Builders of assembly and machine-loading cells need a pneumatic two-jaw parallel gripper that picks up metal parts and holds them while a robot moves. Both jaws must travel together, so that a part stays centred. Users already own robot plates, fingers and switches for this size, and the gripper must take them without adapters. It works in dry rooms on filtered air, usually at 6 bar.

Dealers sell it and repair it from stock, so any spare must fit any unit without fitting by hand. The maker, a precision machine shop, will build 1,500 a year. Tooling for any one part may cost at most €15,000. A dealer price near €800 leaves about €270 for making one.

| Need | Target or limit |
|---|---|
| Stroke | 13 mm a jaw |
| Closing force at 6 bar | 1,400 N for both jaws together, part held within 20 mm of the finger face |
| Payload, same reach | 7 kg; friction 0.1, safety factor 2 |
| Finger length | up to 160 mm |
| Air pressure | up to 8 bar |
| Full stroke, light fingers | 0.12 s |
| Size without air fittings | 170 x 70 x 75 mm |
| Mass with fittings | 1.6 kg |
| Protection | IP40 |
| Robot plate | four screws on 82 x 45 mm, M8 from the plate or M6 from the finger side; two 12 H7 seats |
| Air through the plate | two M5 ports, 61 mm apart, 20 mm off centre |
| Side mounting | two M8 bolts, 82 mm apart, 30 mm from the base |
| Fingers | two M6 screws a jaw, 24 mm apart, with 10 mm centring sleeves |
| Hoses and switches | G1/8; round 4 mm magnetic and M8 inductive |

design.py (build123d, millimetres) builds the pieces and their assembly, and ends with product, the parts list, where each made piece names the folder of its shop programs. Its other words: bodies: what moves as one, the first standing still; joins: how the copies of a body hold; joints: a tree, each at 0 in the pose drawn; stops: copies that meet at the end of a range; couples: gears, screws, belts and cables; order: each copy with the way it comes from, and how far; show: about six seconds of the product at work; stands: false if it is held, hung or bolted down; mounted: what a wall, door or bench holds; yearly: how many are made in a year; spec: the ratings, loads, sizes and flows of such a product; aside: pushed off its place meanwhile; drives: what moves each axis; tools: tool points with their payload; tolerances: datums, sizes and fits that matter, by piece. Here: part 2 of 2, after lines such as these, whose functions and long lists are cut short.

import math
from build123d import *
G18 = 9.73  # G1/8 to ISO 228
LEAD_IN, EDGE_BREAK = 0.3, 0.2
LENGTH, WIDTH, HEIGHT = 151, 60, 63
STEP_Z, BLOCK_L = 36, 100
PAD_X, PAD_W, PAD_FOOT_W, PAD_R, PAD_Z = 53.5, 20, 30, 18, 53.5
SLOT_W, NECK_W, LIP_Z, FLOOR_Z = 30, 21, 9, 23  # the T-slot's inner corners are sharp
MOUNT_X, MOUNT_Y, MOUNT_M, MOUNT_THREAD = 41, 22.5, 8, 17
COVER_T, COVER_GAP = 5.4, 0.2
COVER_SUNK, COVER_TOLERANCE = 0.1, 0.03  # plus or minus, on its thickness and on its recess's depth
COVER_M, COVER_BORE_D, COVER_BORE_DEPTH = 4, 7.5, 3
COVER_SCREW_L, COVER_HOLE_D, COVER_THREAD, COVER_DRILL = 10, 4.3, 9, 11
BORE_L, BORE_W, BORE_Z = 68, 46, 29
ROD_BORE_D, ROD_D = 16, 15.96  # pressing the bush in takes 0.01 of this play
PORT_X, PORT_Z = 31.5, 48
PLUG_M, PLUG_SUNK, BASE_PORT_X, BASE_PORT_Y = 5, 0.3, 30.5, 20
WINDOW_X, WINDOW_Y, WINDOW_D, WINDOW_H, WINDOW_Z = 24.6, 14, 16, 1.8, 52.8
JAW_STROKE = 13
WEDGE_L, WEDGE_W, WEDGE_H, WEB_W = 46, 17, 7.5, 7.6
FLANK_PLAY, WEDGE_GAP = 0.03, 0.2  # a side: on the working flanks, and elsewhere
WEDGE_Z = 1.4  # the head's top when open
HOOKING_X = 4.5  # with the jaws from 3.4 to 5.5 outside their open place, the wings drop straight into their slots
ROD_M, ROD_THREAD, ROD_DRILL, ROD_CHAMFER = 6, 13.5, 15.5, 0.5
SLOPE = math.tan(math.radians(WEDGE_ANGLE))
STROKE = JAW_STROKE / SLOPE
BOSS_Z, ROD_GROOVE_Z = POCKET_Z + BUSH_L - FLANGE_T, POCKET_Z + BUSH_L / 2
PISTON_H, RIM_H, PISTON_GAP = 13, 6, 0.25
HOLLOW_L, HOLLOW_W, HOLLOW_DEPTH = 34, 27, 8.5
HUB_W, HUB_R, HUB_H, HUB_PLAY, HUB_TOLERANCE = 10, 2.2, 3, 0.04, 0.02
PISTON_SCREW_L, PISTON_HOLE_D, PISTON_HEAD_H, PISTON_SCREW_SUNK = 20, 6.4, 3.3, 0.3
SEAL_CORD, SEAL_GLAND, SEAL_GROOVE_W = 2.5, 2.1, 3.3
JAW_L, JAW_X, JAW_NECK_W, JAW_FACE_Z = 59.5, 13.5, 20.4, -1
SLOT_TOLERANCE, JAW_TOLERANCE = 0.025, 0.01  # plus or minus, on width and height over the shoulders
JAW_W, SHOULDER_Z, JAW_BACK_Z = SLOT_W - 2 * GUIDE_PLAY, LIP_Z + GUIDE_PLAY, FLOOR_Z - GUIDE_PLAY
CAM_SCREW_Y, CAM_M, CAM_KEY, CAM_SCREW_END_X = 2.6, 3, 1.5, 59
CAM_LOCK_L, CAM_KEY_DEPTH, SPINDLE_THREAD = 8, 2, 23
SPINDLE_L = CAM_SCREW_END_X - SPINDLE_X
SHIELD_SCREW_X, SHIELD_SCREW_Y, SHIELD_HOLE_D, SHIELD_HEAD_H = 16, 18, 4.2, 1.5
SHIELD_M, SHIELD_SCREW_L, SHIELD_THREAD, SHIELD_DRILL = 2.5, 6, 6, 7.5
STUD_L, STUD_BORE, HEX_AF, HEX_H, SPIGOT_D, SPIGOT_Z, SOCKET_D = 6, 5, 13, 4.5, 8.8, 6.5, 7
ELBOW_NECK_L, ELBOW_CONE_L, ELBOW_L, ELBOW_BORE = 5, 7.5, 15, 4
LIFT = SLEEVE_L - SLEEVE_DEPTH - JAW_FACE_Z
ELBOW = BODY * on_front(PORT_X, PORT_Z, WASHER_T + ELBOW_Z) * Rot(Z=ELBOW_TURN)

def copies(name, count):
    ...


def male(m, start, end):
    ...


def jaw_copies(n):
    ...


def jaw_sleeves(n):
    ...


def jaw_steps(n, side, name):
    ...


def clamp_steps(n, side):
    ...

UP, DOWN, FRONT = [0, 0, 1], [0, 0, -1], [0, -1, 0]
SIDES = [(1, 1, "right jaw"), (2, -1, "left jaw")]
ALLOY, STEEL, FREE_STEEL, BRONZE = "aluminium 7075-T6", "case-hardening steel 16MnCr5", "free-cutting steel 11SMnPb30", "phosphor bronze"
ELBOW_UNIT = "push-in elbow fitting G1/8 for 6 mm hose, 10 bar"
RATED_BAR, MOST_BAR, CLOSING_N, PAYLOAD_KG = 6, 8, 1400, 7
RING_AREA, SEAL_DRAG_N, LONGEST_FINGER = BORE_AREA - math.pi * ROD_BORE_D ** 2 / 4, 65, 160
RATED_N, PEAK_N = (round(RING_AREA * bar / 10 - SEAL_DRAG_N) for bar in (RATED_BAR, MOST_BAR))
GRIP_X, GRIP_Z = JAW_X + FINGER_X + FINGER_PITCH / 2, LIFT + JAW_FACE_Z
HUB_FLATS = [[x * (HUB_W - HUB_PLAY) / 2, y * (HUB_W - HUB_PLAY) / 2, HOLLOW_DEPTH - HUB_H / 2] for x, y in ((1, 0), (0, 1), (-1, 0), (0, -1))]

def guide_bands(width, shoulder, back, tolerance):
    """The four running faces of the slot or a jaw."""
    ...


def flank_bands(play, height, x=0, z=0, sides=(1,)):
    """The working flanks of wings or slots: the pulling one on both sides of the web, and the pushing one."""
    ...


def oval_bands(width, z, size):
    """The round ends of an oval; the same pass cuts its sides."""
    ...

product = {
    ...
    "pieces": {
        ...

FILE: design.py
        "Cam spindle": {"folder": "cam_spindle", "material": FREE_STEEL, "finish": "steel", "threads": male(CAM_M, -SPINDLE_L, SPINDLE_THREAD - SPINDLE_L)},
        "Sensor clamp": {"folder": "sensor_clamp", "material": "PA6-GF30", "finish": "black plastic"},
        "Clamp plug": {"folder": "clamp_plug", "material": "acetal (POM)", "finish": "black plastic"},
        "Sensor stop": {"folder": "sensor_stop", "material": ALLOY, "finish": "#1a1a1a anodised aluminium"},
        "Type label": {"folder": "type_label", "material": "PET", "finish": "#0b3f78 plastic"},
        # The screws of cover, piston (10 N m), shield and clamps are set in thread locker, which isn't listed as a join
        "Cover screw": {"bought": "DIN 7984 low head socket cap screw M4x10", "material": "steel", "finish": "zinc steel",
                        "grams": 1.6, "threads": male(COVER_M, 0, COVER_SCREW_L)},
        "Piston screw": {"bought": "DIN 7991 countersunk socket screw M6x20, class 12.9", "material": "steel", "finish": "blackened steel",
                         "grams": 4.5, "threads": male(ROD_M, PISTON_HEAD_H, PISTON_SCREW_L)},
        "Shield screw": {"bought": "DIN 7991 countersunk socket screw M2.5x6", "material": "steel", "finish": "zinc steel",
                         "grams": 0.3, "threads": male(SHIELD_M, SHIELD_HEAD_H, SHIELD_SCREW_L)},
        "Port plug": {"bought": "DIN 34827 hexalobular socket set screw M5x5", "material": "steel", "finish": "zinc steel",
                      "grams": 0.5, "threads": male(PLUG_M, 0, 5)},
        "Cam lock screw": {"bought": "ISO4026 M3x8", "finish": "zinc steel"},
        "Clamp screw": {"bought": "ISO4762 M3x14"},
        "Pinch screw": {"bought": "ISO4762 M2.5x8"},
        "Pinch nut": {"bought": "ISO4032 M2.5"},
        "Stop screw": {"bought": "ISO4026 M2x4", "finish": "zinc steel"},
        "Magnet": {"bought": "MAGNET 5x4"},
        "Rod seal": {"bought": "ORING 16x2", "material": "rubber NBR"},
        "Rod end seal": {"bought": "ORING 7x1.5", "material": "rubber NBR"},
        "Transfer seal": {"bought": "ORING 5x1", "material": "rubber NBR"},
        "Cover seal": {"bought": "O-ring 57 x 1.5 NBR 70, laid oval", "material": "rubber NBR", "finish": "black rubber", "grams": 0.4},
        "Piston seal": {"bought": "O-ring 54 x 2.5 NBR 70, laid oval", "material": "rubber NBR", "finish": "black rubber", "grams": 1.1},
        "Sealing washer": {"bought": "sealing washer G1/8, polyamide", "material": "PA6", "finish": "white plastic", "grams": 0.1},
        "Straight fitting": {"bought": "straight fitting G1/8, 10 bar", "material": "brass", "finish": "nickel",
                             "grams": 7, "threads": male(G18, 0, STUD_L)},
        "Elbow stud": {"bought": ELBOW_UNIT, "material": "brass", "finish": "nickel", "grams": 7, "threads": male(G18, 0, STUD_L)},
        "Elbow body": {"bought": ELBOW_UNIT, "material": "PBT", "finish": "black plastic", "grams": 2},
        "Elbow ring": {"bought": ELBOW_UNIT, "material": "brass", "finish": "nickel", "grams": 0.6},
        "Release collar": {"bought": ELBOW_UNIT, "material": "acetal (POM)", "finish": "black plastic", "grams": 0.4},
    },
    "bodies": {
        "housing": ["Housing-1"],
        "piston": ["Piston-1", "Piston seal-1", "Piston screw-1", "Rod end seal-1", "Wedge hook-1", *copies("Magnet", 2)],
        **{name: jaw_copies(n) for n, _, name in SIDES},
    },
    "joins": [
        ["Type label-1", "Housing-1", "glue"],
        # The plugs are screwed in with anaerobic thread sealant, and a key takes them out again
        ["Port plug-1", "Cover-1", "glue"], ["Port plug-2", "Cover-1", "glue"], ["Port plug-3", "Housing-1", "glue"],
        *[[magnet, "Piston-1", "glue"] for magnet in copies("Magnet", 2)],
        # Retaining compound makes the bush's seat airtight; air and piston both push its flange home
        ["Rod bush-1", "Housing-1", "press"],
        *[[sleeve, f"Base jaw-{n}", "press"] for n in (1, 2) for sleeve in jaw_sleeves(n)],
        # The pinch screw presses the clamp onto its plug, and frees it for a switch
        *[[f"Clamp plug-{n}", f"Sensor clamp-{n}", "press"] for n in (1, 2)],
    ],
    "joints": [
        {"name": "piston", "type": "slide", "on": "housing", "moves": "piston", "at": [0, 0, LIFT + ROD_GROOVE_Z], "axis": UP, "range": [0, STROKE]},
        *[{"name": name, "type": "slide", "on": "housing", "moves": name, "at": [side * (JAW_X + JAW_L / 2), 0, LIFT + (LIP_Z + FLOOR_Z) / 2],
           "axis": [-side, 0, 0], "range": [0, JAW_STROKE]} for _, side, name in SIDES],
    ],
    # No gears: the wedge's sloping flanks push and pull the jaws
    "couples": [{"follows": name, "drive": "piston", "ratio": SLOPE, "between": [f"Base jaw-{n}", "Wedge hook-1"]} for n, _, name in SIDES],
    "stops": [{"joint": "piston", "at": 0, "between": ["Piston-1", "Rod bush-1"]},
              {"joint": "piston", "at": STROKE, "between": ["Piston-1", "Cover-1"]}],
    # Supply: air at 6 bar from an outside 5/2 valve to ports A and B. No electric part is fitted, so there are no cables.
    # The ratings are those for closing, at 6 and 8 bar; opening gives 8 % more
    "drives": [{"joint": "piston", "by": ["Housing-1", "Piston-1"], "rated": RATED_N, "peak": PEAK_N, "speed": 175, "brake": False}],
    # One workpiece hangs between the user's two fingers; each jaw's face is given half of it
    "tools": [{"on": f"Base jaw-{n}", "at": [side * GRIP_X, 0, GRIP_Z], "payload_kg": PAYLOAD_KG / 2} for n, side, _ in SIDES],
    "order": [
        {"put": ["Housing-1"]},
        # Guide, grease pockets, wedge flanks, bush, bore and seals get lithium grease NLGI 2 as they go in
        # The rod seal is folded into its groove, and the seals of piston and cover are stretched over their rims
        {"put": ["Rod bush-1"], "from": UP, "travel": 40},
        {"put": ["Rod seal-1"], "from": UP, "travel": 40},
        *[step for jaw_side in SIDES for step in jaw_steps(*jaw_side)],
        # With the jaws standing aside, one straight push drops the wings onto the hooks, and their flanks draw both jaws home
        {"put": ["Wedge hook-1"], "from": DOWN, "travel": 50, "aside": {copy: [side * HOOKING_X, 0, 0] for n, side, _ in SIDES for copy in jaw_copies(n)}},
        {"put": ["Rod end seal-1"], "from": UP, "travel": 35},
        {"group": "piston", "steps": [
            {"put": ["Piston-1"]},
            {"put": copies("Magnet", 2), "from": DOWN, "travel": 10},
            {"put": ["Piston seal-1"], "from": UP, "travel": 15}]},
        {"put": ["@piston"], "from": UP, "travel": 40},
        {"put": ["Piston screw-1"], "from": UP, "travel": 50},
        {"put": copies("Transfer seal", 4), "from": UP, "travel": 15},
        {"group": "cover", "steps": [{"put": ["Cover-1"]}, {"put": ["Cover seal-1"], "from": DOWN, "travel": 10}]},
        {"put": ["@cover"], "from": UP, "travel": 15},
        {"put": copies("Cover screw", 6) + copies("Port plug", 2), "from": UP, "travel": 20},
        {"put": ["Shield-1"], "from": DOWN, "travel": 15},
        {"put": copies("Shield screw", 4), "from": DOWN, "travel": 15},
        {"put": ["Sensor stop-1"], "from": UP, "travel": 45},
        {"put": ["Stop screw-1", "Port plug-3", "Type label-1"], "from": FRONT, "travel": 12},
        *[step for n, side, _ in SIDES for step in clamp_steps(n, side)],
        {"put": copies("Sealing washer", 2), "from": FRONT, "travel": 10},
        {"put": ["Straight fitting-1"], "from": FRONT, "travel": 15},
        {"put": ["Elbow stud-1", "Elbow body-1", "Elbow ring-1", "Release collar-1"], "from": FRONT, "travel": 15},
    ],
    "show": [{"move": {"piston": STROKE}, "seconds": 1.5}, {"move": {"piston": STROKE}, "seconds": 0.7}, {"move": {"piston": 0}, "seconds": 1.5},
             {"move": {"piston": STROKE}, "seconds": 0.6}, {"move": {"piston": STROKE}, "seconds": 0.7}, {"move": {"piston": 0}, "seconds": 1}],
    # The hub is finished in one pass and masked for anodising; in the ground socket it has 0.01 to 0.07 of play, and the rim stays clear
    "tolerances": {"Piston": {"general": "ISO 2768-mK", "datums": [[(HUB_W + ROD_D) / 4, 0, HOLLOW_DEPTH], *HUB_FLATS[:2]],
                              "features": [*[{"at": flat, "place": HUB_TOLERANCE / 2} for flat in HUB_FLATS],
                                           *oval_bands(BORE_W - 2 * PISTON_GAP, 2 * LEAD_IN, "js8"), *oval_bands(BORE_W - 2 * SEAL_GLAND, RIM_H / 2, "js8")]},
                   # Slot and bore are each finished in one holding, and gauged before anodising
                   "Housing": {"general": "ISO 2768-mK",
                               "features": guide_bands(SLOT_W, LIP_Z, FLOOR_Z, SLOT_TOLERANCE) + oval_bands(BORE_W, PORT_Z, "JS8")
                               + [{"at": [(MOUNT_X + BLOCK_L / 2) / 2, 0, HEIGHT], "place": COVER_TOLERANCE}]},
                   "Cover": {"general": "ISO 2768-mK", "features": [{"at": [0, 0, COVER_T], "place": COVER_TOLERANCE}]},
                   "Wedge hook": {"general": "ISO 2768-mK", "features": flank_bands(0, WEDGE_H / 4, sides=(1, -1))},
                   "Base jaw": {"general": "ISO 2768-mK", "features": guide_bands(JAW_W, SHOULDER_Z, JAW_BACK_Z, JAW_TOLERANCE)
                                + flank_bands(FLANK_PLAY, JAW_BACK_Z / 2, JAW_X, WEDGE_Z)}},
    "stands": False,
    "mounted": ["Housing-1"],
    "spec": {
        "size": [LENGTH, None, LIFT + HEIGHT],
        "grams": 1420,
        "ip": 40,
        "mates": [["Housing-1", "M8"], ["Housing-1", "G1/8"], ["Base jaw-1", "M6"], ["Base jaw-2", "M6"]],
        # The piston drives both jaws at once; each is listed with half of its force
        "work": [{"drive": "piston", "by": "fluid", "out": name, "travel": JAW_STROKE, "newtons": CLOSING_N / 2, "rated": RATED_N / 2}
                 for _, _, name in SIDES],
        # The full grip is put at the tips of the user's longest fingers, where friction in the guide leaves three quarters of it
        "loads": [{"in": "Housing-1", "bar": MOST_BAR},
                  *[{"on": f"Base jaw-{n}", "newtons": CLOSING_N / 2, "way": [side, 0, 0], "at": [side * GRIP_X, 0, GRIP_Z - LONGEST_FINGER]}
                    for n, side, _ in SIDES]],
        # Each passage ends in its chamber, and the air leaves the way it came
        "flows": [{"of": "air", "bar": RATED_BAR, "in": [-PORT_X, -WIDTH / 2 - HEX_H, LIFT + PORT_Z], "out": [0, 0, LIFT + PAD_Z]},
                  {"of": "air", "bar": RATED_BAR, "in": list((ELBOW * Pos(X=-ELBOW_L)).position), "out": [WINDOW_X, WINDOW_Y + WINDOW_D / 3, LIFT + BORE_Z + WINDOW_H / 2]}],
    },
}
